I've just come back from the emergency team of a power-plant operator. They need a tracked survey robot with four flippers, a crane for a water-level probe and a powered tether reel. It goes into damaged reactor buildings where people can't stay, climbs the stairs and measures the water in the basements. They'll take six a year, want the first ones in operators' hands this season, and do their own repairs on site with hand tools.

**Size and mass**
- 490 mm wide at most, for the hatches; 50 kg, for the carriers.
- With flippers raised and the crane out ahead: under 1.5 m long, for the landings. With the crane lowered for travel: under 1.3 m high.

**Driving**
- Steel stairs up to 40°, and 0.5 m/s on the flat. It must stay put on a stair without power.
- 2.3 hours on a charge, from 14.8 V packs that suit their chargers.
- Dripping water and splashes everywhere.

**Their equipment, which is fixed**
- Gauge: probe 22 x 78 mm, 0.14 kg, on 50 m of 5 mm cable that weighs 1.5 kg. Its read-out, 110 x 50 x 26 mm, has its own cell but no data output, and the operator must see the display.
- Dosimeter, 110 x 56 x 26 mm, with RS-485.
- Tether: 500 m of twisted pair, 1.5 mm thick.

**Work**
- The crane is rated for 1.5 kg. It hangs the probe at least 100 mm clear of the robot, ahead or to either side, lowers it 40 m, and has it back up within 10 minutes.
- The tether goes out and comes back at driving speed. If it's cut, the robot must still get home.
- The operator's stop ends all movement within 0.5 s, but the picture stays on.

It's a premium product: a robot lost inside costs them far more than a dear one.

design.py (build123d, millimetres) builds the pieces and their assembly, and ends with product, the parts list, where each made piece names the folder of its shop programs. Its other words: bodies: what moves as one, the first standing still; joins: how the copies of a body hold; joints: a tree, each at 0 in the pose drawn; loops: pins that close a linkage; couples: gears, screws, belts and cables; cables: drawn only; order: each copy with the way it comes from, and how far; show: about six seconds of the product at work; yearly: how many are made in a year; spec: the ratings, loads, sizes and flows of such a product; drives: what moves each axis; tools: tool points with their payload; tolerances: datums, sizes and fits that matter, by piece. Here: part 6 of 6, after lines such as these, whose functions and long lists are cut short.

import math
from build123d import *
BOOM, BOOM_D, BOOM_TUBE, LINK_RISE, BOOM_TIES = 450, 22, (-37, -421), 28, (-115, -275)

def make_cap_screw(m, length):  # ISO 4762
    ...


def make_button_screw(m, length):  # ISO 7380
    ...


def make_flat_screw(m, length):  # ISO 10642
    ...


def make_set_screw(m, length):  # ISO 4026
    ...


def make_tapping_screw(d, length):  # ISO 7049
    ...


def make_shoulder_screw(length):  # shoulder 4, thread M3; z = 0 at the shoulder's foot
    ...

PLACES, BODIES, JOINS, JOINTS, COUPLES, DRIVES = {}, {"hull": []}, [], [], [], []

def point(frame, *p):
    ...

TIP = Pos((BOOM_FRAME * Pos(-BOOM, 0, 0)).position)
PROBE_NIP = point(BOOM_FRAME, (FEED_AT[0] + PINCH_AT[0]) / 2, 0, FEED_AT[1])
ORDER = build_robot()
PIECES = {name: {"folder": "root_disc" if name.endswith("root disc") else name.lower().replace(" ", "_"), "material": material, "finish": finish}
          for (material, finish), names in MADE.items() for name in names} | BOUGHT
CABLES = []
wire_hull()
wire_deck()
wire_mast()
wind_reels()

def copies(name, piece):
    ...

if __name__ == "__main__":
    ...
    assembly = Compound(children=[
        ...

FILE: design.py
        *copies("Button screw M4x12, thread lock", make_button_screw(4, 12)),  # Button screw M4x12, thread lock
        *copies("Button screw M4x16, thread lock", make_button_screw(4, 16)),  # Button screw M4x16, thread lock
        *copies("Button screw M4x6, thread lock", make_button_screw(4, 6)),  # Button screw M4x6, thread lock
        *copies("Button screw M4x8", make_button_screw(4, 8)),  # Button screw M4x8
        *copies("Button screw M4x8, thread lock", make_button_screw(4, 8)),  # Button screw M4x8, thread lock
        *copies("Button screw M5x12, thread lock", make_button_screw(5, 12)),  # Button screw M5x12, thread lock
        *copies("Button screw M5x20, thread lock", make_button_screw(5, 20)),  # Button screw M5x20, thread lock
        *copies("Button screw M6x30, thread lock", make_button_screw(6, 30)),  # Button screw M6x30, thread lock
        *copies("Cap screw M2.5x10, thread lock", make_cap_screw(2.5, 10)),  # Cap screw M2.5x10, thread lock
        *copies("Cap screw M2x6, thread lock", make_cap_screw(2, 6)),  # Cap screw M2x6, thread lock
        *copies("Cap screw M3x14, thread lock", make_cap_screw(3, 14)),  # Cap screw M3x14, thread lock
        *copies("Cap screw M3x20, thread lock", make_cap_screw(3, 20)),  # Cap screw M3x20, thread lock
        *copies("Cap screw M3x35, thread lock", make_cap_screw(3, 35)),  # Cap screw M3x35, thread lock
        *copies("Cap screw M4x10, thread lock", make_cap_screw(4, 10)),  # Cap screw M4x10, thread lock
        *copies("Cap screw M4x14, thread lock", make_cap_screw(4, 14)),  # Cap screw M4x14, thread lock
        *copies("Cap screw M4x16, thread lock", make_cap_screw(4, 16)),  # Cap screw M4x16, thread lock
        *copies("Cap screw M4x20, thread lock", make_cap_screw(4, 20)),  # Cap screw M4x20, thread lock
        *copies("Cap screw M4x25, thread lock", make_cap_screw(4, 25)),  # Cap screw M4x25, thread lock
        *copies("Cap screw M4x35, thread lock", make_cap_screw(4, 35)),  # Cap screw M4x35, thread lock
        *copies("Cap screw M5x16, thread lock", make_cap_screw(5, 16)),  # Cap screw M5x16, thread lock
        *copies("Cap screw M5x25, thread lock", make_cap_screw(5, 25)),  # Cap screw M5x25, thread lock
        *copies("Cap screw M6x10, thread lock", make_cap_screw(6, 10)),  # Cap screw M6x10, thread lock
        *copies("Flat screw M3x10", make_flat_screw(3, 10)),  # Flat screw M3x10
        *copies("Flat screw M3x10, thread lock", make_flat_screw(3, 10)),  # Flat screw M3x10, thread lock
        *copies("Flat screw M3x12, thread lock", make_flat_screw(3, 12)),  # Flat screw M3x12, thread lock
        *copies("Flat screw M3x30, thread lock", make_flat_screw(3, 30)),  # Flat screw M3x30, thread lock
        *copies("Flat screw M3x8, thread lock", make_flat_screw(3, 8)),  # Flat screw M3x8, thread lock
        *copies("Flat screw M4x12, thread lock", make_flat_screw(4, 12)),  # Flat screw M4x12, thread lock
        *copies("Flat screw M4x16, thread lock", make_flat_screw(4, 16)),  # Flat screw M4x16, thread lock
        *copies("Flat screw M5x16, thread lock", make_flat_screw(5, 16)),  # Flat screw M5x16, thread lock
        *copies("Set screw M3x4, thread lock", make_set_screw(3, 4)),  # Set screw M3x4, thread lock
        *copies("Set screw M3x6, thread lock", make_set_screw(3, 6)),  # Set screw M3x6, thread lock
        *copies("Set screw M5x6, thread lock", make_set_screw(5, 6)),  # Set screw M5x6, thread lock
        *copies("Shoulder screw 4x10, thread lock", make_shoulder_screw(10)),  # Shoulder screw 4x10, thread lock
        *copies("Shoulder screw 4x6, thread lock", make_shoulder_screw(6)),  # Shoulder screw 4x6, thread lock
        *copies("Tapping screw 2.9x13", make_tapping_screw(2.9, 13)),  # Tapping screw 2.9x13
        *copies("Tapping screw 2.9x9.5", make_tapping_screw(2.9, 9.5)),  # Tapping screw 2.9x9.5
        *copies("Tapping screw 3.5x16", make_tapping_screw(3.5, 16)),  # Tapping screw 3.5x16
        *copies("Tapping screw 3.5x25", make_tapping_screw(3.5, 25)),  # Tapping screw 3.5x25
    ])

product = {
    "name": "Quince No. 1, tracked survey robot",
    "yearly": 6,
    "pieces": PIECES,
    "bodies": BODIES,
    "joins": JOINS,
    "joints": JOINTS,
    "loops": [{"between": ["link", "tip"], "at": point(TIP, 0, 0, LINK_RISE), "axis": [0, 1, 0]}],
    "couples": COUPLES,
    "drives": DRIVES,
    "tools": [{"on": "Probe feeder-1", "at": PROBE_NIP, "payload_kg": 1.5}],  # beside the probe: all 49 m of its cable
    "cables": CABLES,
    "order": ORDER,
    "tolerances": {"together": [["Feeder channel", "Feeder root"]]},  # their dowel holes are reamed through both, once the spindle is set on the drum's axis
    "show": [{"move": {"near front flipper": 45, "far front flipper": -45, "near rear flipper": -50, "far rear flipper": 40, "near track": 360, "far track": -360}, "seconds": 2},
             {"move": {"yaw": -35, "pitch": 25}, "seconds": 1.5},
             {"move": {"yaw": 60, "pitch": -10, "rewind": 720, "tether feed": 4080}, "seconds": 1.5},
             {"move": {"probe feed": 2000, "probe reel": 331}, "seconds": 1.5}],
    "spec": {"size": [None, 490, None], "grams": 50000, "volts": 14.8, "run_hours": 2.3, "use": "vehicle, wet"},
}
